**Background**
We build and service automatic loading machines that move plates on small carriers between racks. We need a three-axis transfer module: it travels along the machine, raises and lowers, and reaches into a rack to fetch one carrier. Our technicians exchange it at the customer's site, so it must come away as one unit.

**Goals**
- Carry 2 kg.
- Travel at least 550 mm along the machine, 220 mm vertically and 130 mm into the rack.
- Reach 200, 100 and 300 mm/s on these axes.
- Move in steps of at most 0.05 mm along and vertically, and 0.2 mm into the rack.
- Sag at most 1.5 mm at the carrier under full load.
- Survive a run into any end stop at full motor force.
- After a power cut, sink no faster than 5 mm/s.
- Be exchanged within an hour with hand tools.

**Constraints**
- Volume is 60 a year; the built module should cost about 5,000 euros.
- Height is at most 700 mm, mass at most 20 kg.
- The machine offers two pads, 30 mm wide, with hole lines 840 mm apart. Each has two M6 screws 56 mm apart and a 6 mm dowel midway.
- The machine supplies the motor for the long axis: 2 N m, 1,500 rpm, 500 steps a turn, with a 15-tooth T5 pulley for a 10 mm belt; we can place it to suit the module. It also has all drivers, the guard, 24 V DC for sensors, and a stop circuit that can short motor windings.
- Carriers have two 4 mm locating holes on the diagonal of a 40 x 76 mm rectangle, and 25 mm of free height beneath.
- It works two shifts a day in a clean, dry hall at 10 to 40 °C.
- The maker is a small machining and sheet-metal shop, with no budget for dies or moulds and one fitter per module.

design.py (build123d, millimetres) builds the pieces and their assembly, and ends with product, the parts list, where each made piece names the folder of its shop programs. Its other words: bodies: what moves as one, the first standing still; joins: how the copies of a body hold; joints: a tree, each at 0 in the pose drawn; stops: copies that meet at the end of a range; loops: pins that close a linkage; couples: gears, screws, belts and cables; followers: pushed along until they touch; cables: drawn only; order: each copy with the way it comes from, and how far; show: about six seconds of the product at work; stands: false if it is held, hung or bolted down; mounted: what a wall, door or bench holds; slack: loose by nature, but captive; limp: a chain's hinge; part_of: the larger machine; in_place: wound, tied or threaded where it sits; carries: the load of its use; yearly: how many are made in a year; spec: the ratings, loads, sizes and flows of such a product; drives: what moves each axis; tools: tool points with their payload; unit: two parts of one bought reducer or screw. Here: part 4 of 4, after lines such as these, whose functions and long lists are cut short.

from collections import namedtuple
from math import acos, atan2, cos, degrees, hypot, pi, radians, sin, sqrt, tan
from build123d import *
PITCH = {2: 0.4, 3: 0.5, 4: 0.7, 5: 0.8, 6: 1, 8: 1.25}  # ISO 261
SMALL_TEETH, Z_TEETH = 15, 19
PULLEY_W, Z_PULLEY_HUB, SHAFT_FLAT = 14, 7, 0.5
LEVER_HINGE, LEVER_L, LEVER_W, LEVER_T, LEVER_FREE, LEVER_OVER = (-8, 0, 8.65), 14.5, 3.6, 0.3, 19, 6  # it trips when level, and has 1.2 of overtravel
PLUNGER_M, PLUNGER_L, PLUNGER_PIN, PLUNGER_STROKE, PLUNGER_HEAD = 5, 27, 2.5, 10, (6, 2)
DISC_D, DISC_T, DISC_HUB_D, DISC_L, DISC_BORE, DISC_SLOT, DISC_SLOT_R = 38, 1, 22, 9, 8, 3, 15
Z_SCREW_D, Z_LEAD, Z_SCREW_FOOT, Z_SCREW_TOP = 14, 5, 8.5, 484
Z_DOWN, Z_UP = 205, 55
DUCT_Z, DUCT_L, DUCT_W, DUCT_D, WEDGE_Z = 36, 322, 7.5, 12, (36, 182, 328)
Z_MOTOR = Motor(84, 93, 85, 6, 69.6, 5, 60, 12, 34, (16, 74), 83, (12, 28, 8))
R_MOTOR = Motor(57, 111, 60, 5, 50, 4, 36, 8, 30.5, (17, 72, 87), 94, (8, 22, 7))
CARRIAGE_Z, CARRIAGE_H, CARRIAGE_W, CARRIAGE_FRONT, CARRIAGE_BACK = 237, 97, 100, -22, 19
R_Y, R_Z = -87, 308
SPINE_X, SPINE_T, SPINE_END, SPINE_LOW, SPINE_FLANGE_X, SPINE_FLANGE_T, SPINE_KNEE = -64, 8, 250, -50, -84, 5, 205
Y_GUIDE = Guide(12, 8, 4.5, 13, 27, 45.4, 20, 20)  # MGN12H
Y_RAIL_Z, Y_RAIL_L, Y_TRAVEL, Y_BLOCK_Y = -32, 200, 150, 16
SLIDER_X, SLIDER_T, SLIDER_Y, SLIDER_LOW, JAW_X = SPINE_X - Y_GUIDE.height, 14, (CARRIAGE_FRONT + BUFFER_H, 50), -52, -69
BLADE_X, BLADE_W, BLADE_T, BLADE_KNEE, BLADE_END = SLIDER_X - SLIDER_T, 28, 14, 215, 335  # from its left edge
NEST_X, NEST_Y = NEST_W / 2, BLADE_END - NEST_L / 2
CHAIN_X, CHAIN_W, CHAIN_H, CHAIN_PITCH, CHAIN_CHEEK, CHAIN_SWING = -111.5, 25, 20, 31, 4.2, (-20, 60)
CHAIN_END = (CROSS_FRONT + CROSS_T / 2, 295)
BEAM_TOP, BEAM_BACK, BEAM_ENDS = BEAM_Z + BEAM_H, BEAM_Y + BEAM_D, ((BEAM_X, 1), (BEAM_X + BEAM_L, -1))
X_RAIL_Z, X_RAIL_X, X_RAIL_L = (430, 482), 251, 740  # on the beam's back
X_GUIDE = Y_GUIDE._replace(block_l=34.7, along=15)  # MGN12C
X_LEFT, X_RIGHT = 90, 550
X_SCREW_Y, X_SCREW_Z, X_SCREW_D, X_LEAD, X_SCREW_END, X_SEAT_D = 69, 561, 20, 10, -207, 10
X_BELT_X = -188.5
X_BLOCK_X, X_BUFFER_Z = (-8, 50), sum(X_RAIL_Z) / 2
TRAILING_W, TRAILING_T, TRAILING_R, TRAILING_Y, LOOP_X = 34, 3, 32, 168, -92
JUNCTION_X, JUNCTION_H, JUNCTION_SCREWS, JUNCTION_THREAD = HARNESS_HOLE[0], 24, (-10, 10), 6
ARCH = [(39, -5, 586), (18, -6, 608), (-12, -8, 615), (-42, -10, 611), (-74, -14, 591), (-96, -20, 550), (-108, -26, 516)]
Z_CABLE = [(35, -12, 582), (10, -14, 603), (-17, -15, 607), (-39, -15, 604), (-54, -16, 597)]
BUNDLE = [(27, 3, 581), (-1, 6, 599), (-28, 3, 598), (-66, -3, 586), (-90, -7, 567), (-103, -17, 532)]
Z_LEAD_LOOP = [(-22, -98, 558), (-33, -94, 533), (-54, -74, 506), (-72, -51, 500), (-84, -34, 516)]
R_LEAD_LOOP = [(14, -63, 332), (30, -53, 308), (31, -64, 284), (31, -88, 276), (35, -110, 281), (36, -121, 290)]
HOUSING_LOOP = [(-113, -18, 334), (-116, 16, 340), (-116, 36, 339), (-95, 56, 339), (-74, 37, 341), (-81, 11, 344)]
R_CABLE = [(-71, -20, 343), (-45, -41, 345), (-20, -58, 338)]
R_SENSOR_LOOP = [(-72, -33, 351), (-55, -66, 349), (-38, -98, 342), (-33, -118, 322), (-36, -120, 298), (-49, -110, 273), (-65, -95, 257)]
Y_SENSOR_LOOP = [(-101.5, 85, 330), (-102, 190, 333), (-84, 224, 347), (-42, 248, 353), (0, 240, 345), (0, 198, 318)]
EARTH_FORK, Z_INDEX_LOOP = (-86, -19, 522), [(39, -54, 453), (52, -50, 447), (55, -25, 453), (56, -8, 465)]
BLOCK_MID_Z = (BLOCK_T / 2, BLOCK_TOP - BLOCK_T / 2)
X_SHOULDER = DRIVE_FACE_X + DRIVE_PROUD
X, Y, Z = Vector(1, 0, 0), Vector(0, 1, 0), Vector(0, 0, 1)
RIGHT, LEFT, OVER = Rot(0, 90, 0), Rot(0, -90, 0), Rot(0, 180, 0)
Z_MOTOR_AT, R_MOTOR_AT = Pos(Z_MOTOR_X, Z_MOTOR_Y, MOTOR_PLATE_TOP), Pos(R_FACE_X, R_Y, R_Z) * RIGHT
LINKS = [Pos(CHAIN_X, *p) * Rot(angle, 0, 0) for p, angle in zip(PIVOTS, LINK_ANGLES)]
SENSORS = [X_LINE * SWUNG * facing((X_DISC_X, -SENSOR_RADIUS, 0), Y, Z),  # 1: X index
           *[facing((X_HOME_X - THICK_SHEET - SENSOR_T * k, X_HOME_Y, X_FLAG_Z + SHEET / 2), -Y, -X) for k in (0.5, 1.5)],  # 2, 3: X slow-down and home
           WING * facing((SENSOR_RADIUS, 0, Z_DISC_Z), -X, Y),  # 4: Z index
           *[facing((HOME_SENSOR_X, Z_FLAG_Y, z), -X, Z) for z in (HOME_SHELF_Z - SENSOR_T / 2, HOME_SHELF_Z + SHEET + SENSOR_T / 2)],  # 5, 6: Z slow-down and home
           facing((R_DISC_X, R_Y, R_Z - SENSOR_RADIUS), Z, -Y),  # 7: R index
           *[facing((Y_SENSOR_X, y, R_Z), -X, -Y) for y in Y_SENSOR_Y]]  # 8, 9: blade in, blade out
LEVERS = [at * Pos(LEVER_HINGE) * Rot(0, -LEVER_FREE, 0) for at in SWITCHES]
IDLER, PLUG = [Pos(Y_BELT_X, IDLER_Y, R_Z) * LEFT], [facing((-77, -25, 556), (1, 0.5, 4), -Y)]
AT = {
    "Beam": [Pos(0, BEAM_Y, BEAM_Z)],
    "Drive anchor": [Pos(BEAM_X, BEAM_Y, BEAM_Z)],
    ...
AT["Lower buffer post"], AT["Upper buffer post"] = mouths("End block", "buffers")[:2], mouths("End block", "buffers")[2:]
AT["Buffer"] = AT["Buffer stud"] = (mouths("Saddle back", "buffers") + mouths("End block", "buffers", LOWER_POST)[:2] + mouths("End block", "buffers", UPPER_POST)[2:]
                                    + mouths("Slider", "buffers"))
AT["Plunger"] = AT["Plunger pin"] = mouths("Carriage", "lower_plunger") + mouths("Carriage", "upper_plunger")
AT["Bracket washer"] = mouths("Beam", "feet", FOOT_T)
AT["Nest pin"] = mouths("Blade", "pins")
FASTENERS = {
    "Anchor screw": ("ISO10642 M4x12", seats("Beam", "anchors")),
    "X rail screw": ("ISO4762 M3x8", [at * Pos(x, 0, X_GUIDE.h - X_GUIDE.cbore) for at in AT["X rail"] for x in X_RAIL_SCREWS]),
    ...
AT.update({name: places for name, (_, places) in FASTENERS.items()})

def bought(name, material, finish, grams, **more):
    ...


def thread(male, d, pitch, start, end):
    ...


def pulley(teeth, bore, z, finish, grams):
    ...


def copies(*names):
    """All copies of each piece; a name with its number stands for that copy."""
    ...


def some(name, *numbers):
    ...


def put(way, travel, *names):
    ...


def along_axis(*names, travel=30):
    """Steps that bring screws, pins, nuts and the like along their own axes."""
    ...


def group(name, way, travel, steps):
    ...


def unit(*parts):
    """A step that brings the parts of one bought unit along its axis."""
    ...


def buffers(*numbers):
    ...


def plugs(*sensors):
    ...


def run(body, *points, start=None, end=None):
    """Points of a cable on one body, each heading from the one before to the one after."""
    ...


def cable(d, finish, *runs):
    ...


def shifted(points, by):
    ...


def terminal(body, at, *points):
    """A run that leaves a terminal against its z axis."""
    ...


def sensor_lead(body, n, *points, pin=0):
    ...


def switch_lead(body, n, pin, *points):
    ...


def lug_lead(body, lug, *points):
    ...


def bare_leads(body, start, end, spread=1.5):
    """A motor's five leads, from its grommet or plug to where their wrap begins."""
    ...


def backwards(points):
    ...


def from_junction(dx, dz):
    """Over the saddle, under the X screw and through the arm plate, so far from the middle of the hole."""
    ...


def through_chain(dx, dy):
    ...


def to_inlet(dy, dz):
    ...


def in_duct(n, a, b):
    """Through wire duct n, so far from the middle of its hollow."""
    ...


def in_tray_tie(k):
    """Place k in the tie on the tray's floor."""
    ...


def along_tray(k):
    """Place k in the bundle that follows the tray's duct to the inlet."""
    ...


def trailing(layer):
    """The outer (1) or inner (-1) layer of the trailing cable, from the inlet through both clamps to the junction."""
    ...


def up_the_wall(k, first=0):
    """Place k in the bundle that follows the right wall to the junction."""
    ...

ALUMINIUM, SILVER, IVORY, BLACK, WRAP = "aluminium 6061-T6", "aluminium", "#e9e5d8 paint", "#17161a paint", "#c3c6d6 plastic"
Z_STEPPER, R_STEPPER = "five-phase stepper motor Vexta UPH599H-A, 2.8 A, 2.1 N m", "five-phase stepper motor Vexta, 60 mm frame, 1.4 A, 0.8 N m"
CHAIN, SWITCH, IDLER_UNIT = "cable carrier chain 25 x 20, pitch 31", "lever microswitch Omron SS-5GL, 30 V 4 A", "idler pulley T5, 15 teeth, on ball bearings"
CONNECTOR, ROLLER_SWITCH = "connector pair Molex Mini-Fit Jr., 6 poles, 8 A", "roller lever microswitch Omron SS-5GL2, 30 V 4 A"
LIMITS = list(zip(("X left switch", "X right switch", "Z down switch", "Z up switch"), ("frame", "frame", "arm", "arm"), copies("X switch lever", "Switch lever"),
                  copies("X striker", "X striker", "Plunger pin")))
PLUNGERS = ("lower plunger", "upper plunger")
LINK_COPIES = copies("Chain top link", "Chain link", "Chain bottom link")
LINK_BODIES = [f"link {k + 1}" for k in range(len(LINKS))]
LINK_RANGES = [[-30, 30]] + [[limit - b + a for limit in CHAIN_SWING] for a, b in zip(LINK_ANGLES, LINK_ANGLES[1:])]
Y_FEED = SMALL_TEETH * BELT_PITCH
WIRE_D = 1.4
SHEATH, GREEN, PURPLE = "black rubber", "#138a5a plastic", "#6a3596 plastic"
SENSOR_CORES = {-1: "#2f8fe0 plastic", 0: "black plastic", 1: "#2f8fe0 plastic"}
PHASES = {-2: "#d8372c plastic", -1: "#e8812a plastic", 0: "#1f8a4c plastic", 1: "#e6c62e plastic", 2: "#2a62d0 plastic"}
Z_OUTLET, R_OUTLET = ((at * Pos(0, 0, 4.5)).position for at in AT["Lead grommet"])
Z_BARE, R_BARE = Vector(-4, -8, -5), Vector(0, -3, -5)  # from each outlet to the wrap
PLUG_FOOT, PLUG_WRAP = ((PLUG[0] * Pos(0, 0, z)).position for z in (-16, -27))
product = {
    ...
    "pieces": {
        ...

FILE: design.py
        "Bracket washer": {"bought": "ISO7089 M5", "finish": "zinc steel"},
        "Z motor": bought(Z_STEPPER, "steel", BLACK, 1516), "Z motor winding": bought(Z_STEPPER, "copper", "copper", 280),
        "Z motor lid": bought(Z_STEPPER, "steel", "stainless steel", 20), "Z rotor": bought(Z_STEPPER, "steel", "steel", 640),
        "R motor": bought(R_STEPPER, "steel", BLACK, 776), "R motor winding": bought(R_STEPPER, "copper", "copper", 120),
        "R motor lid": bought(R_STEPPER, "steel", "stainless steel", 10), "R rotor": bought(R_STEPPER, "steel", "steel", 270),
        "Z motor bearing": bought(Z_STEPPER, "steel", "steel", 22), "R motor bearing": bought(R_STEPPER, "steel", "steel", 12),
        "Lead grommet": bought("motor lead grommet", "rubber", "#b3302c plastic", 1),
        "X pulley": pulley(SMALL_TEETH, X_SEAT_D, PULLEY_W / 2, BLACK, 11), "R pulley": pulley(SMALL_TEETH, R_MOTOR.shaft, PULLEY_W / 2, BLACK, 12),
        "Z screw pulley": pulley(Z_TEETH, DISC_BORE, Z_PULLEY_HUB / 2, SILVER, 26), "Z motor pulley": pulley(Z_TEETH, Z_MOTOR.shaft, Z_PULLEY_HUB / 2, SILVER, 23),
        "Idler wheel": bought(IDLER_UNIT, ALUMINIUM, SILVER, 14), "Idler hub": bought(IDLER_UNIT, "steel", "steel", 8),
        "X belt": bought("timing belt 10 T5/750", "rubber CR", "black rubber", 16),
        "Y belt": bought("timing belt 10 T5/690", "rubber CR", "black rubber", 15),
        "Z belt": bought("timing belt 10 T5/180", "rubber CR", "black rubber", 4),
        **{name: bought(CHAIN, "PA6-GF30", "black plastic", 8) for name in ("Chain top link", "Chain link", "Chain bottom link")},
        "Chain pivot screw": bought("shoulder screw 6 x 5, M5", "steel", "steel", 4, threads=[thread(True, 5, PITCH[5], (0, 0, 0), (0, 0, -8))]),
        "Fork sensor": bought("slotted photo sensor Omron EE-SPX401, 24 V 15 mA", "PC", "black plastic", 3),
        "Sensor plug": bought("sensor connector Omron EE-1002, 3 poles", "PA6", "white plastic", 1),
        "Limit switch": bought(SWITCH, "PBT-GF30", "black plastic", 2), "Switch lever": bought(SWITCH, "stainless steel 304", "stainless steel", 0.2),
        "X limit switch": bought(ROLLER_SWITCH, "PBT-GF30", "black plastic", 2), "X switch lever": bought(ROLLER_SWITCH, "stainless steel 304", "stainless steel", 0.3),
        "Motor plug": bought(CONNECTOR, "PA6", "#ece8dc plastic", 4), "Motor socket": bought(CONNECTOR, "PA6", "#ece8dc plastic", 4),
        "Junction": bought("harness connector pair with cable clamps and two M3 inserts, 37 poles, 5 A", "PBT-GF30", "dark grey plastic", 35,
                           threads=[thread(False, 3, PITCH[3], (x, 0, 0), (x, 0, JUNCTION_THREAD)) for x in JUNCTION_SCREWS]),
        "Trailing clamp": bought("end clamp for two flat cables 34 x 3", "PA6-GF30", "black plastic", 3),
        "Inlet": bought("circular flange connector with cable clamp, 37 poles, 5 A", "PBT-GF30", "black plastic", 25),
        "Wire duct": bought("self-adhesive wire duct 12 x 7.5", "PVC", "#ece8dc plastic", 17),
        "Duct wedge": bought("rubber wire keeper", "rubber", "#d9773f plastic", 0.5),
        "Harness grommet": bought("snap bushing 24", "PA6", "black plastic", 1.5),
        "Z earth lug": bought("insulated ring terminal M5", "copper", "#2a62d0 plastic", 1),
        **{name: bought("insulated ring terminal M4", "copper", "#2a62d0 plastic", 1) for name in ("R earth lug", "Beam earth lug")},
        "Earth washer": bought("serrated lock washer DIN 6798 A 4.3", "steel", "zinc steel", 0.1),
        "Z earth washer": bought("serrated lock washer DIN 6798 A 5.3", "steel", "zinc steel", 0.3),
        "Harness tie": bought("cable tie 4.5 x 120", "PA6", "#e4e4e0 plastic", 0.5, flexible=True),
        **{name: bought("cable tie 2.5 x 80", "PA6", "#e4e4e0 plastic", 0.2, flexible=True) for name in ("Lead tie", "Cable tie", "Wire tie")},
        "Motor tie": bought("cable tie 4.5 x 200", "PA6", "#e4e4e0 plastic", 1, flexible=True),
        **{name: bought("cable tie with adhesive base 19 x 19", "PA6", "#e4e4e0 plastic", 0.7) for name in ("Wall tie", "Tray tie")},
        **{name: {"bought": size, "finish": "blackened steel" if "4026" in size else "steel" if "2338" in size else "zinc steel"} for name, (size, _) in FASTENERS.items()},
        "Arm screw": bought("cross-recessed countersunk screw ISO 7046, M8 x 20", "steel", "zinc steel", 8, threads=[thread(True, 8, PITCH[8], (0, 0, -5), (0, 0, -20))]),
    },
    "bodies": {
        "frame": ["Beam-1"],
        "X screw": copies("X ball screw", "X fixed bearing inner", "X tail bearing inner", "X locknut", "X pulley", "Pulley set screw-1", "Index disc-1", "Disc set screw-1"),
        "X belt": ["X belt-1"],
        "arm": copies(
            "Arm plate", "X block", "X block screw", "Saddle back", "Saddle bridge", "Saddle front", "Saddle screw", "Saddle dowel", "X striker", "Striker screw", "Junction",
            "Cable shelf", "Shelf screw", "Trailing clamp-2", *some("Trailing clamp screw", 3, 4), *some("Trailing clamp nut", 3, 4), "Lower buffer post", "Upper buffer post",
            "Junction screw", "Nut bracket", "X ball nut", "X nut screw", "Arm screw", "End block", "End block screw", "End block dowel", "Shaft set screw", "Guide shaft",
            "Z retainer", "Z retainer screw", "Z bearing outer", "Z foot bearing outer", "Motor plate", "Motor plate screw", "Gusset", "Gusset screw", "Z motor", "Z motor winding", "Z motor lid",
            "Z motor bearing", "Wall tie", "Lead grommet-1", "Z motor screw", "Z motor nut", "Z earth lug", "Z earth washer", "Z belt", "Left wall", "Left wall screw", "Right wall", "Right wall screw",
            "Wire duct-1", "Duct wedge", "Switch plate", "Switch plate screw", "Upper switch screw", "Upper switch nut", "Lower switch screw", "Lower switch nut", "Z home bracket", "Z home screw", "Z home nut",
            "Z home sensor screw", "Z home sensor nut", "Z index bracket", "Z index screw", "X flag", "X flag screw", "Interlock dog", "Dog screw", "Harness grommet",
            "Chain post", "Chain pivot screw-1", "Motor plug", "Motor socket", *some("Fork sensor", 4, 5, 6), *some("Sensor plug", 1, 2, 3),
            *some("Index sensor screw", 3, 4), "Limit switch", *some("Buffer", *range(1, 7)), *some("Buffer stud", *range(1, 7)),
            *some("Harness tie", 1, 2, 3), "Lead tie", "Cable tie-1", "Wire tie"),
        "Z screw": copies("Z ball screw", "Z bearing inner", "Z foot bearing inner", "Z spacer", "Z locknut", "Z screw pulley", "Pulley set screw-2", "Index disc-2", "Disc set screw-2"),
        "Z rotor": copies("Z rotor", "Z motor pulley", "Pulley set screw-3"),
        "carriage": copies(
            "Carriage", "Ball bushing", "Plunger", "Z ball nut", "Z nut screw", "Z flag", "Z flag screw", "Cross plate", "Cross plate screw", "Cross plate dowel", "R motor plate",
            "R plate screw", "R motor", "R motor winding", "R motor lid", "R motor bearing", "Lead grommet-2", "R motor screw", "R motor nut", "R earth lug", "Motor tie", "R index bracket",
            "R index screw", "Spine", "Spine screw", "Y rail", "Y rail screw", "Y belt", "Idler hub", "Idler screw", "Housing cover", "Cover screw", "Sensor block",
            "Sensor block screw", "Y sensor screw", "Chain pivot screw-2", *some("Fork sensor", 7, 8, 9), *some("Sensor plug", 4, 5, 6),
            *some("Index sensor screw", 5, 6), *some("Earth washer", 2, 3, 4), "End stop-3", "Stop dowel-3", *some("Stop screw", 5, 6), "Harness tie-4", "Cable tie-2"),
        "R rotor": copies("R rotor", "R pulley", "Pulley set screw-4", "Index disc-3", "Disc set screw-3"),
        "idler": ["Idler wheel-1"],
        "blade": copies("Blade", "Nest pin", "Blade screw", "Slider", "Slider screw", "Y block", "Belt clamp", "Belt clamp screw", *some("Buffer", 7, 8), *some("Buffer stud", 7, 8)),
        **{name: [lever] for name, _, lever, _ in LIMITS},
        **{name: [pin] for name, pin in zip(PLUNGERS, copies("Plunger pin"))},
        **{body: [copy] for body, copy in zip(LINK_BODIES, LINK_COPIES)},
    },
    "joins": [
        # The dowels, m6 in H7, are tapped in, and are shut in once their joint is screwed up
        *[[copy, "Carriage-1", "press"] for copy in copies("Ball bushing", "Cross plate dowel")],
        *[[copy, "Beam-1", "press"] for copy in copies("Bracket dowel", *some("Stop dowel", 1, 2))], ["Stop dowel-3", "Spine-1", "press"],
        *[[copy, "Saddle bridge-1", "press"] for copy in copies("Saddle dowel")],
        *[[copy, "Arm plate-1", "press"] for copy in copies("End block dowel")], ["Harness grommet-1", "Arm plate-1", "snap"],
        *[[copy, "X ball screw-1", "press"] for copy in copies("X fixed bearing inner", "X tail bearing inner")],
        *[[copy, "Z ball screw-1", "press"] for copy in copies("Z bearing inner", "Z foot bearing inner")],
        *[[copy, f"Fork sensor-{k + 4}", "press"] for k, copy in enumerate(copies("Sensor plug"))],  # pushed on by hand, and held by its contacts
        *[[copy, "Wire duct-1", "glue"] for copy in copies("Duct wedge", "Right wall")],  # the duct has adhesive tape; the keepers are squeezed in
        ["Lead grommet-1", "Z motor-1", "glue"], ["Lead grommet-2", "R motor-1", "glue"],  # the motors come with them clipped in
        ["Motor tie-1", "R motor-1", "tie"], ["Wall tie-1", "Right wall-1", "glue"], ["Wire duct-2", "Cable tray-1", "glue"], ["Wire duct-3", "Beam-1", "glue"],
        ["Tray tie-1", "Cable tray-1", "glue"],
    ],
    "joints": [
        # At work the X belt runs taut to the host's motor, straight behind its pulley, and the whole of X is free; hanging slack, it meets the chain from X = -9 on
        {"name": "X", "type": "slide", "on": "frame", "moves": "arm", "at": [sum(X_BLOCK_X) / 2, BEAM_BACK + X_GUIDE.h, sum(X_RAIL_Z) / 2], "axis": X, "range": [-X_LEFT, X_RIGHT]},
        {"name": "Z", "type": "slide", "on": "arm", "moves": "carriage", "at": [0, 0, CARRIAGE_Z + CARRIAGE_H / 2], "axis": Z, "range": [-Z_DOWN, Z_UP]},
        {"name": "Y", "type": "slide", "on": "carriage", "moves": "blade", "at": [SPINE_X - Y_GUIDE.h, Y_BLOCK_Y, R_Z + Y_RAIL_Z], "axis": Y, "range": [0, Y_TRAVEL]},
        {"name": "X screw", "type": "hinge", "on": "frame", "moves": "X screw", "at": [X_SHOULDER, X_SCREW_Y, X_SCREW_Z], "axis": X},
        {"name": "X belt", "type": "hinge", "on": "frame", "moves": "X belt", "at": [X_BELT_X, X_SCREW_Y, X_SCREW_Z], "axis": X, "slack": True},
        {"name": "Z screw", "type": "hinge", "on": "arm", "moves": "Z screw", "at": [0, 0, BLOCK_MID_Z[1]], "axis": Z},
        {"name": "Z rotor", "type": "hinge", "on": "arm", "moves": "Z rotor", "at": Z_MOTOR_AT.position, "axis": Z},
        {"name": "R", "type": "hinge", "on": "carriage", "moves": "R rotor", "at": R_MOTOR_AT.position, "axis": X},
        {"name": "idler", "type": "hinge", "on": "carriage", "moves": "idler", "at": IDLER[0].position, "axis": X},
        *[{"name": name, "type": "slide", "on": "carriage", "moves": name, "at": at.position, "axis": at.z_axis.direction, "range": [-PLUNGER_STROKE, 0]}
          for name, at in zip(PLUNGERS, AT["Plunger"])],
        *[{"name": name, "type": "hinge", "on": body, "moves": name, "at": at.position, "axis": at.y_axis.direction, "range": [0, LEVER_FREE + LEVER_OVER]}
          for (name, body, _, _), at in zip(LIMITS, LEVERS)],
        *[{"name": body, "type": "hinge", "on": before, "moves": body, "at": at.position, "axis": X, "range": swing, "limp": True}
          for before, body, at, swing in zip(["arm"] + LINK_BODIES, LINK_BODIES, LINKS, LINK_RANGES)],
    ],
    "loops": [{"between": [LINK_BODIES[-1], "carriage"], "at": [CHAIN_X, *CHAIN_END], "axis": X}],
    "stops": [
        {"joint": "X", "at": -X_LEFT, "between": ["Buffer-1", "End stop-1"]}, {"joint": "X", "at": X_RIGHT, "between": ["Buffer-2", "End stop-2"]},
        {"joint": "Z", "at": -Z_DOWN, "between": ["Carriage-1", "Buffer-3"]}, {"joint": "Z", "at": Z_UP, "between": ["Carriage-1", "Buffer-5"]},
        {"joint": "Y", "at": 0, "between": ["Buffer-7", "Cross plate-1"]}, {"joint": "Y", "at": Y_TRAVEL, "between": ["Buffer-8", "End stop-3"]},
    ],
    "followers": [
        *[{"joint": name, "between": [pin, switch], "toward": 1} for name, pin, switch in zip(PLUNGERS, copies("Plunger pin"), copies("Limit switch"))],
        *[{"joint": name, "between": [lever, cam], "toward": -1} for name, _, lever, cam in LIMITS],
    ],
    "couples": [
        {"follows": "X screw", "drive": "X", "ratio": -360 / X_LEAD, "between": ["X ball screw-1", "X ball nut-1"], "unit": True},
        {"follows": "Z screw", "drive": "Z", "ratio": -360 / Z_LEAD, "between": ["Z ball screw-1", "Z ball nut-1"], "unit": True},
        {"follows": "Z rotor", "drive": "Z screw", "between": ["Z motor pulley-1", "Z screw pulley-1"], "belt": "Z belt-1"},
        # The clamp is no wheel: it grips the belt's lower run, which moves 75 mm a turn
        {"follows": "R", "drive": "Y", "ratio": 360 / Y_FEED, "between": ["R pulley-1", "Belt clamp-1"], "belt": "Y belt-1"},
        {"follows": "idler", "drive": "R", "between": ["Idler wheel-1", "R pulley-1"], "belt": "Y belt-1"},
    ],
    # Z: 0.55 N m at 1500 rpm and 2.1 N m at rest, 5 mm lead, 90%. Y: 0.5 N m at 300 rpm and 0.8 N m at rest, 75 mm a turn.
    # X is moved and held by the host's motor through the X belt, so it has no drive here
    # Z has no brake: the holding current carries it. Without current its phases are shorted, and 55 N of carriage and load creep down at less than 1 mm/s.
    "drives": [
        {"joint": "Z", "by": ["Z motor-1", "Z rotor-1"], "rated": 600, "peak": 2300, "speed": 125, "brake": False},
        {"joint": "Y", "by": ["R motor-1", "R rotor-1"], "rated": 40, "peak": 65, "speed": 375, "brake": False},
    ],
    "carries": [{"on": ["Blade-1"], "newtons": 20}],
    "tools": [{"on": "Blade-1", "at": [BLADE_X + NEST_X, NEST_Y, R_Z + SLIDER_LOW], "payload_kg": 2}],
    # Supply rails, all from the host through the inlet, the trailing cable and the junction:
    #   Z phases: five-phase chopper driver, 2.8 A a phase, five cores of 0.75 mm2 in the black cable to the white plug pair and the Z motor.
    #     The windings form a ring, so a core carries up to 5.6 A: each has two poles of the inlet and two of the junction.
    #   R phases: five-phase chopper driver, 1.4 A a phase, five cores of 0.5 mm2 in the black cable through the chain to the R motor.
    #   24 V DC, 0.3 A, fused: nine fork sensors of 15 mA, each with 24 V, 0 V and an output to a controller input. X index and X home are wired straight to
    #     the inlet, Z index and Z home along the right wall, R index and the two Y sensors in the wrapped bundle through the chain.
    #   Limits, 24 V DC: the break contact of each limit switch has its own controller input, which ramps that axis down and bars that direction only.
    #   Stop circuit, in the host: the stop button drops the contactor of all drivers, and its break contacts then short the Z phases.
    #   Earth: green wires to a lug on the beam and one beside each motor. There is no brake, encoder or fan.
    #   Trailing cable: 11 cores of 0.75 mm2 in the outer layer (ten phases, earth), 12 of 0.25 mm2 in the inner (24 V, 0 V, six sensors, two limits, two spare).
    # A cable that begins or ends on another runs on inside that one's sheath or wrap
    "cables": [
        *[cable(TRAILING_T, SHEATH, trailing(layer)) for layer in (1, -1)],
        cable(8, SHEATH, from_junction(-3, -5), run("arm", *Z_CABLE, start=(-0.4, -0.3, 1))),
        *[cable(1.8, colour, terminal("arm", PLUG[0] * Pos(2.4 * k, 0, 17) * OVER, Vector(Z_CABLE[-1]) + Vector(0, 0.8 * k, 0.9 * k))) for k, colour in PHASES.items()],
        *bare_leads("arm", Z_OUTLET, Z_OUTLET + Z_BARE), *bare_leads("arm", PLUG_FOOT, PLUG_WRAP, 3), *bare_leads("carriage", R_OUTLET, R_OUTLET + R_BARE),
        cable(6, WRAP, run("arm", Z_OUTLET + Z_BARE, *Z_LEAD_LOOP, PLUG_WRAP, start=Z_BARE, end=PLUG[0].z_axis.direction)),
        cable(8, SHEATH, from_junction(2.5, 4.5), run("arm", *ARCH, start=(-0.4, -0.2, 1)), through_chain(-4, -2), run("carriage", *HOUSING_LOOP, start=(0, 0.8, 0.6))),
        cable(5, SHEATH, run("carriage", HOUSING_LOOP[-1], *R_CABLE, R_LEAD_LOOP[0])),
        cable(5, WRAP, run("carriage", *R_LEAD_LOOP, R_OUTLET + R_BARE, end=-R_BARE)),
        cable(7, WRAP, from_junction(-5.5, 3.5), run("arm", *BUNDLE, start=(-0.5, -0.1, 1))),
        cable(5, SHEATH, run("arm", *BUNDLE[-2:]), through_chain(1, 4), run("carriage", *shifted(HOUSING_LOOP[:2], (0, 0, 7)), start=(0, 0.7, 0.7))),
        cable(6, WRAP, run("carriage", *shifted(HOUSING_LOOP, (0, 0, 7)), *R_SENSOR_LOOP, start=(0, 0.7, 0.7))),
        *[cable(WIRE_D, colour, sensor_lead("carriage", 7, *shifted([(-77, -89, 249), R_SENSOR_LOOP[-1]], (0, 0, WIRE_D * k)), pin=k)) for k, colour in SENSOR_CORES.items()],
        cable(2.4, PHASES[-2], run("carriage", Vector(R_SENSOR_LOOP[1]) + (2, 1, 0), (-38, -66, 342), (-20, -62, 340), R_LEAD_LOOP[0])),
        cable(5, WRAP, sensor_lead("carriage", 9, *Y_SENSOR_LOOP[::-1], HOUSING_LOOP[2])),
        cable(3, WRAP, sensor_lead("carriage", 8, (-24, 47, 320), (-34, 50, 333), (-55, 50, 338), HOUSING_LOOP[4])),
        cable(2.4, GREEN, lug_lead("arm", "Z earth lug", (-73, -14, 516), EARTH_FORK, BUNDLE[-1])),
        cable(2.4, GREEN, run("arm", EARTH_FORK, ARCH[-1], start=(-1, -0.2, 0.4), end=(-1, -0.3, -1))),
        cable(2.4, GREEN, lug_lead("carriage", "R earth lug", (-79, -34, 356), (-81, -15, 352), HOUSING_LOOP[-1])),
        *[cable(WIRE_D, colour, sensor_lead("arm", 4, *shifted(Z_INDEX_LOOP, (0, 0, WIRE_D * k)), pin=k), up_the_wall(k + 1, 2))
          for k, colour in SENSOR_CORES.items()],
        *[cable(WIRE_D, colour, sensor_lead("arm", n, *shifted([(101, -19, 381), (94, -14, 389), (81, -11, 389.5), (64, -9, 390), (56, -6, 401)], (0, WIRE_D * k, WIRE_D * (n - 5))), pin=k),
                up_the_wall(k + 3 * n - 11)) for n in (5, 6) for k, colour in SENSOR_CORES.items()],
        *[cable(WIRE_D, PURPLE, switch_lead("arm", 3, k, *shifted([(-47, 4, 14), (-40.3, 8.6, 14), (-28, 15, 16), (0, 18, 20), (28, 15, 16), (40.3, 8.6, 15), (54, 0, 20)], (0, 0, -0.7 * k)),
                                            *[(57, 0.7 * k - 4, z) for z in (DUCT_Z, 60, DUCT_Z + DUCT_L)]), up_the_wall(10 + k)) for k in (-1, 1)],
        *[cable(WIRE_D, PURPLE, switch_lead("arm", 4, k, *shifted([(35, 13.5, 418), (40.3, 8.6, 420), (54, 2, 423)], (0, 0, 0.7 * k)), (56, 2 + 0.7 * k, 438)), up_the_wall(13 + k, 1)) for k in (-1, 1)],
        # The beam's earth wire and the leads of the X sensors and switches run behind the beam, below the saddle and clear of the host's seats
        cable(2.4, GREEN, lug_lead("frame", "Beam earth lug", (-139, 133, 410)), along_tray(3)),
        cable(2, SHEATH, sensor_lead("frame", 1, (-195, 39, 609), (-186, 49, 609), (-178, 72, 600), (-173, 106, 558), (-169, 126, 506), (-163, 131, 465), (-153, 141, 421)), along_tray(4)),
        *[cable(2, SENSOR_CORES[1], sensor_lead("frame", n, *shifted([(-169, 68, 434), (-185, 79, 408), (-187, 95, 399.5), (-181, 124, 399.5), (-160, 142, 405)], (-2 * k, k, 0))),
                along_tray(1 + k)) for k, n in enumerate((2, 3))],
        *[cable(WIRE_D, PURPLE, switch_lead("frame", 1, k, (8 * k - 166, 120, 400), (4 * k - 159, 135, 405.5 - 1.5 * k)), along_tray(place)) for k, place in ((-1, 5), (1, 0))],
        *[cable(WIRE_D, PURPLE, switch_lead("frame", 2, k, *shifted([(552, 113, 401.5), (598, 115, 401.5), (612, 121, 401.3), (612, 126, 406)], (0, 0.7 * k, 0))), backwards(in_duct(3, 0, k)),
                run("frame", *shifted([(250, 130, 407), (228, 130, 407), (218, 139, 407)], (0, 0, -0.8 * k)), start=-X, end=Y), in_tray_tie(place), to_inlet(-11.5, -2 - k))
          for k, place in ((-1, 6), (1, 7))],
    ],
    "order": [
        # The belts are endless, and are slipped over their pulleys where "wound" stands
        {"put": ["Beam-1"]},
        *put(-X, 70, "Drive anchor"), *put(X, 50, "Tail anchor"), *along_axis("Anchor screw"), *along_axis("Bracket dowel", *some("Stop dowel", 1, 2)),
        *put(Y, 40, "X rail"), *along_axis("X rail screw", travel=40), *put(-X, 280, *some("X block", 3, 4)), *put(-X, 240, *some("X block", 1, 2)),
        *along_axis(*some("End stop", 1, 2)), *along_axis(*some("Stop screw", 1, 2, 3, 4), travel=40),
        *put(-Z, 20, "Cable tray"), *[{"put": [copy], "path": [Y * 40, Z * 20]} for copy in copies("Tray screw")], *put(Z, 30, "Wire duct-2", "Tray tie"), *put(Y, 20, "Wire duct-3"),
        *group("saddle back", Y, 30, [{"put": ["Saddle back-1"]}, *buffers(1, 2)]), *along_axis("X block screw"),
        *group("bridge", -Y, 40, [{"put": ["Saddle bridge-1"]}, *along_axis("Saddle dowel"), *put(-Y, 20, "Saddle front"), *along_axis(*some("Saddle screw", 1, 2))]),
        *along_axis(*some("Saddle screw", 3, 4)),
        *group("X drive", Z, 120, [
            {"put": copies("X ball screw", "X ball nut")}, *put(-X, 210, "Nut bracket"),
            *put(-X, 60, "X retainer-1"), *put(-X, 50, "X fixed bearing inner-1", "X fixed bearing outer-1"), *put(-X, 50, "X fixed bearing inner-2", "X fixed bearing outer-2"),
            *put(-X, 70, "Drive bracket"), *put(X, 30, "X retainer-2"), *put(X, 30, "X tail bearing inner", "X tail bearing outer"), *put(X, 40, "Tail bracket"),
            *[{"put": [f"X retainer screw-{k + 1}"], "path": [at.z_axis.direction * 15, (at.position - AT["X retainer"][k // 4].position) * 3]} for k, at in enumerate(AT["X retainer screw"])],
            *put(-X, 40, "X locknut"), *put(-X, 40, "X pulley"), *along_axis("Pulley set screw-1"),
            *put(-X, 20, "Index disc-1"), *along_axis("Disc set screw-1")]),
        *along_axis("Bracket washer"), *along_axis("Bracket screw"), *along_axis("Leg screw", travel=120),
        *put(-Z, 20, "X limit switch-1", "X switch lever-1"), *put(-Z, 20, "X limit switch-2", "X switch lever-2"), *along_axis("X switch screw"),
        *group("arm", -Y, 60, [
            {"put": ["Arm plate-1"]}, *along_axis("End block dowel"), *put(-Y, 20, "Harness grommet"), *put(Y, 20, "X striker"), *along_axis("Striker screw"),
            *group("upper switch", -Y, 20, [
                {"put": ["Switch plate-1"]}, *put(-Y, 20, "Limit switch-2", "Switch lever-2"), *along_axis("Upper switch screw"), *along_axis("Upper switch nut")]),
            *along_axis("Switch plate screw"),
            *group("Z drive", -Y, 40, [
                {"put": ["Carriage-1"]}, *put(-Z, 40, *some("Ball bushing", 1, 2)), *put(Z, 40, *some("Ball bushing", 3, 4)), *along_axis("Cross plate dowel"),
                *unit("Plunger-1", "Plunger pin-1"), *unit("Plunger-2", "Plunger pin-2"), *put(-Z, 260, "Z ball screw", "Z ball nut"), *along_axis("Z nut screw"),
                *put(-Z, 30, "Z retainer-1"), *put(-Z, 30, "Z foot bearing inner", "Z foot bearing outer"), *put(-Z, 30, "End block-1"),
                *put(Z, 70, "Z retainer-2"), *put(Z, 70, "Z bearing inner-1", "Z bearing outer-1"), *put(Z, 70, "Z bearing inner-2", "Z bearing outer-2"), *put(Z, 70, "End block-2"),
                *along_axis("Lower buffer post", "Upper buffer post"), *buffers(3, 4, 5, 6),
                *along_axis("Z retainer screw"), *put(Z, 60, "Z spacer"), *put(Z, 60, "Z locknut"), *put(-Z, 450, "Guide shaft"), *along_axis(*some("Shaft set screw", 3, 4)),
                *put(Z, 50, "Index disc-2"), *along_axis("Disc set screw-2"), *put(Z, 30, "Z screw pulley"), *along_axis("Pulley set screw-2")]),
            *along_axis("End block screw"), *along_axis(*some("Shaft set screw", 1, 2)),  # the foot block slides on the shafts until it sits on its dowels
            *group("motor seat", -Y, 130, [
                {"put": ["Motor plate-1"]}, *put(-Z, 20, "Gusset"), *along_axis("Gusset screw"), *along_axis("Chain post")]),
            *along_axis("Motor plate screw"),
            *group("left wall", -X, 30, [
                {"put": ["Left wall-1"]}, *put(X, 20, "Limit switch-1", "Switch lever-1"), *along_axis("Lower switch screw"), *along_axis("Lower switch nut")]),
            *along_axis("Left wall screw"), *put(-X, 20, "Interlock dog", "X flag"), *along_axis("Dog screw", "X flag screw"),
            *group("right wall", X, 30, [
                {"put": ["Right wall-1"]}, *put(-X, 30, "Wire duct-1", "Wall tie"), *put(-Y, 20, "Duct wedge"), *put(X, 20, "Z home bracket"), *along_axis("Z home screw"), *along_axis("Z home nut"),
                *put(-Y, 50, *some("Fork sensor", 5, 6)), *along_axis("Z home sensor screw"), *along_axis("Z home sensor nut"), *plugs(5, 6)]),
            *along_axis("Right wall screw")]),

        *along_axis("Arm screw"), *along_axis("X nut screw"),
        *group("Z motor", Z, 150, [
            {"put": copies("Z motor", "Z motor winding", "Z motor lid", "Z motor bearing", "Z rotor")}, *along_axis("Lead grommet-1"), *put(-Z, 30, "Z motor pulley"), *along_axis("Pulley set screw-3")]),
        {"put": ["Z belt-1"], "in_place": "wound"},  # it passes the flanges while the motor is lifted off its pilot and pushed toward the screw
        *put(Z, 110, "Z earth washer-1"), *put(Z, 110, "Z earth lug"), *along_axis("Z motor screw"), *along_axis("Z earth washer-2", travel=12), *along_axis("Z motor nut", travel=12),
        *group("Z index", -Y, 80, [
            {"put": ["Z index bracket-1"]}, *put(SENSORS[3].y_axis.direction, 20, "Fork sensor-4"), *along_axis(*some("Index sensor screw", 3, 4)), *plugs(4)]),
        *along_axis("Z index screw"), *put(-Y, 20, "Z flag"), *along_axis("Z flag screw"),
        {"group": "Y slide", "steps": [
            {"put": ["Spine-1"]}, *put(-X, 30, "Y rail"), *along_axis("Y rail screw"), *put(-Y, 70, "Y block"),
            *along_axis("Stop dowel-3"), *along_axis("End stop-3"), *along_axis(*some("Stop screw", 5, 6), travel=40), *put(-X, 30, "Idler wheel", "Idler hub"), *along_axis("Idler screw"),
            *group("slider", -X, 30, [{"put": ["Slider-1"]}, *buffers(7, 8)]), *along_axis("Slider screw"),
            *group("blade", -Z, 20, [{"put": ["Blade-1"]}, *along_axis("Nest pin")]), *along_axis("Blade screw"),
            *[step for k in (1, 2) for step in group(f"Y sensor {k}", X, 30, [
                {"put": [f"Sensor block-{k}"]}, *put(-Y, 20, f"Fork sensor-{k + 7}"), *along_axis(*some("Y sensor screw", 2 * k - 1, 2 * k)), *plugs(k + 7)])],
            *along_axis("Sensor block screw"), *put(-Y, 20, "Cross plate"), *along_axis("Spine screw")]},
        {"put": ["@Y slide"], "path": [-Y * 7, -X * 200]},
        *along_axis("Cross plate screw"), *put(-Y, 30, "R index bracket"), *along_axis("R index screw"),
        *group("R drive", -Y, 100, [
            {"put": ["R motor plate-1"]}, *put(X, 40, "R motor", "R motor winding", "R motor lid", "R motor bearing", "R rotor"), *along_axis("Earth washer-3"),
            *along_axis("R motor screw"), *along_axis("Earth washer-4"), *along_axis("R motor nut"), *along_axis("Lead grommet-2"), *put(-X, 30, "R pulley"), *along_axis("Pulley set screw-4")]),
        *along_axis("Earth washer-2"), *put(Z, 30, "R earth lug"), *along_axis("R plate screw"),
        {"put": ["Y belt-1"], "in_place": "wound"}, *put(-X, 40, "Belt clamp"), *along_axis("Belt clamp screw"), *put(-X, 20, "Index disc-3"), *along_axis("Disc set screw-3"),
        *put(-Y, 40, "Fork sensor-7"), *along_axis(*some("Index sensor screw", 5, 6)), *plugs(7),
        *put(-X, 50, "Housing cover"), *along_axis("Cover screw"), {"put": ["Motor tie-1"], "in_place": "tied"},
        *group("chain", -X, 40, [{"put": LINK_COPIES[:1]}, *[{"put": [copy], "in_place": "opened"} for copy in LINK_COPIES[1:]]]),  # the cheeks spring open and snap over the pins
        *along_axis("Chain pivot screw", travel=40), *put(-Y, 40, "Motor plug", "Motor socket"),
        *group("X home", -Y, 100, [
            {"put": ["X home bracket-1"]}, *put(-X, 20, "Fork sensor-2"), *put(-X, 20, "Fork sensor-3"), *along_axis("X home sensor screw")]),
        *along_axis("X home screw"),
        *along_axis("Earth washer-1"), *along_axis("Beam earth lug"), *along_axis("Earth screw"),
        *group("inlet", Z, 50, [{"put": ["Inlet bracket-1"]}, *put(-X, 50, "Inlet"), *along_axis("Inlet screw"), *along_axis("Inlet nut")]),
        *along_axis("Inlet bracket screw"), *along_axis("Inlet bracket nut"),
        *group("shelf", Y, 20, [{"put": ["Cable shelf-1"]}, *put(Z, 30, "Junction"), *along_axis("Junction screw")]), *along_axis("Shelf screw"),
        *along_axis("Trailing clamp"), *along_axis("Trailing clamp screw"), *along_axis("Trailing clamp nut"),
        {"put": ["X belt-1"], "in_place": "wound"},
        *group("X index", -SENSORS[0].z_axis.direction, 40, [
            {"put": ["X index bracket-1"]}, *put(SENSORS[0].y_axis.direction, 30, "Fork sensor-1"), *along_axis(*some("Index sensor screw", 1, 2))]),
        *along_axis("X index screw"), {"put": copies("Harness tie", "Lead tie", "Cable tie", "Wire tie"), "in_place": "tied"},
    ],
    "show": [{"move": {"Y": 145}, "seconds": 0.6}, {"move": {"Z": 30}, "seconds": 0.4}, {"move": {"Y": 0}, "seconds": 0.6},
             {"move": {"X": 450, "Z": -150}, "seconds": 1.8}, {"move": {"Y": 145}, "seconds": 0.6}, {"move": {"Z": -180}, "seconds": 0.4},
             {"move": {"Y": 0}, "seconds": 0.6}, {"move": {"X": 0, "Z": 0}, "seconds": 1.8}],
    # 24 V is the rail of the sensors and switches; the motors' phases have the voltage of the host's drivers
    "spec": {"grams": 15000, "volts": 24},
}
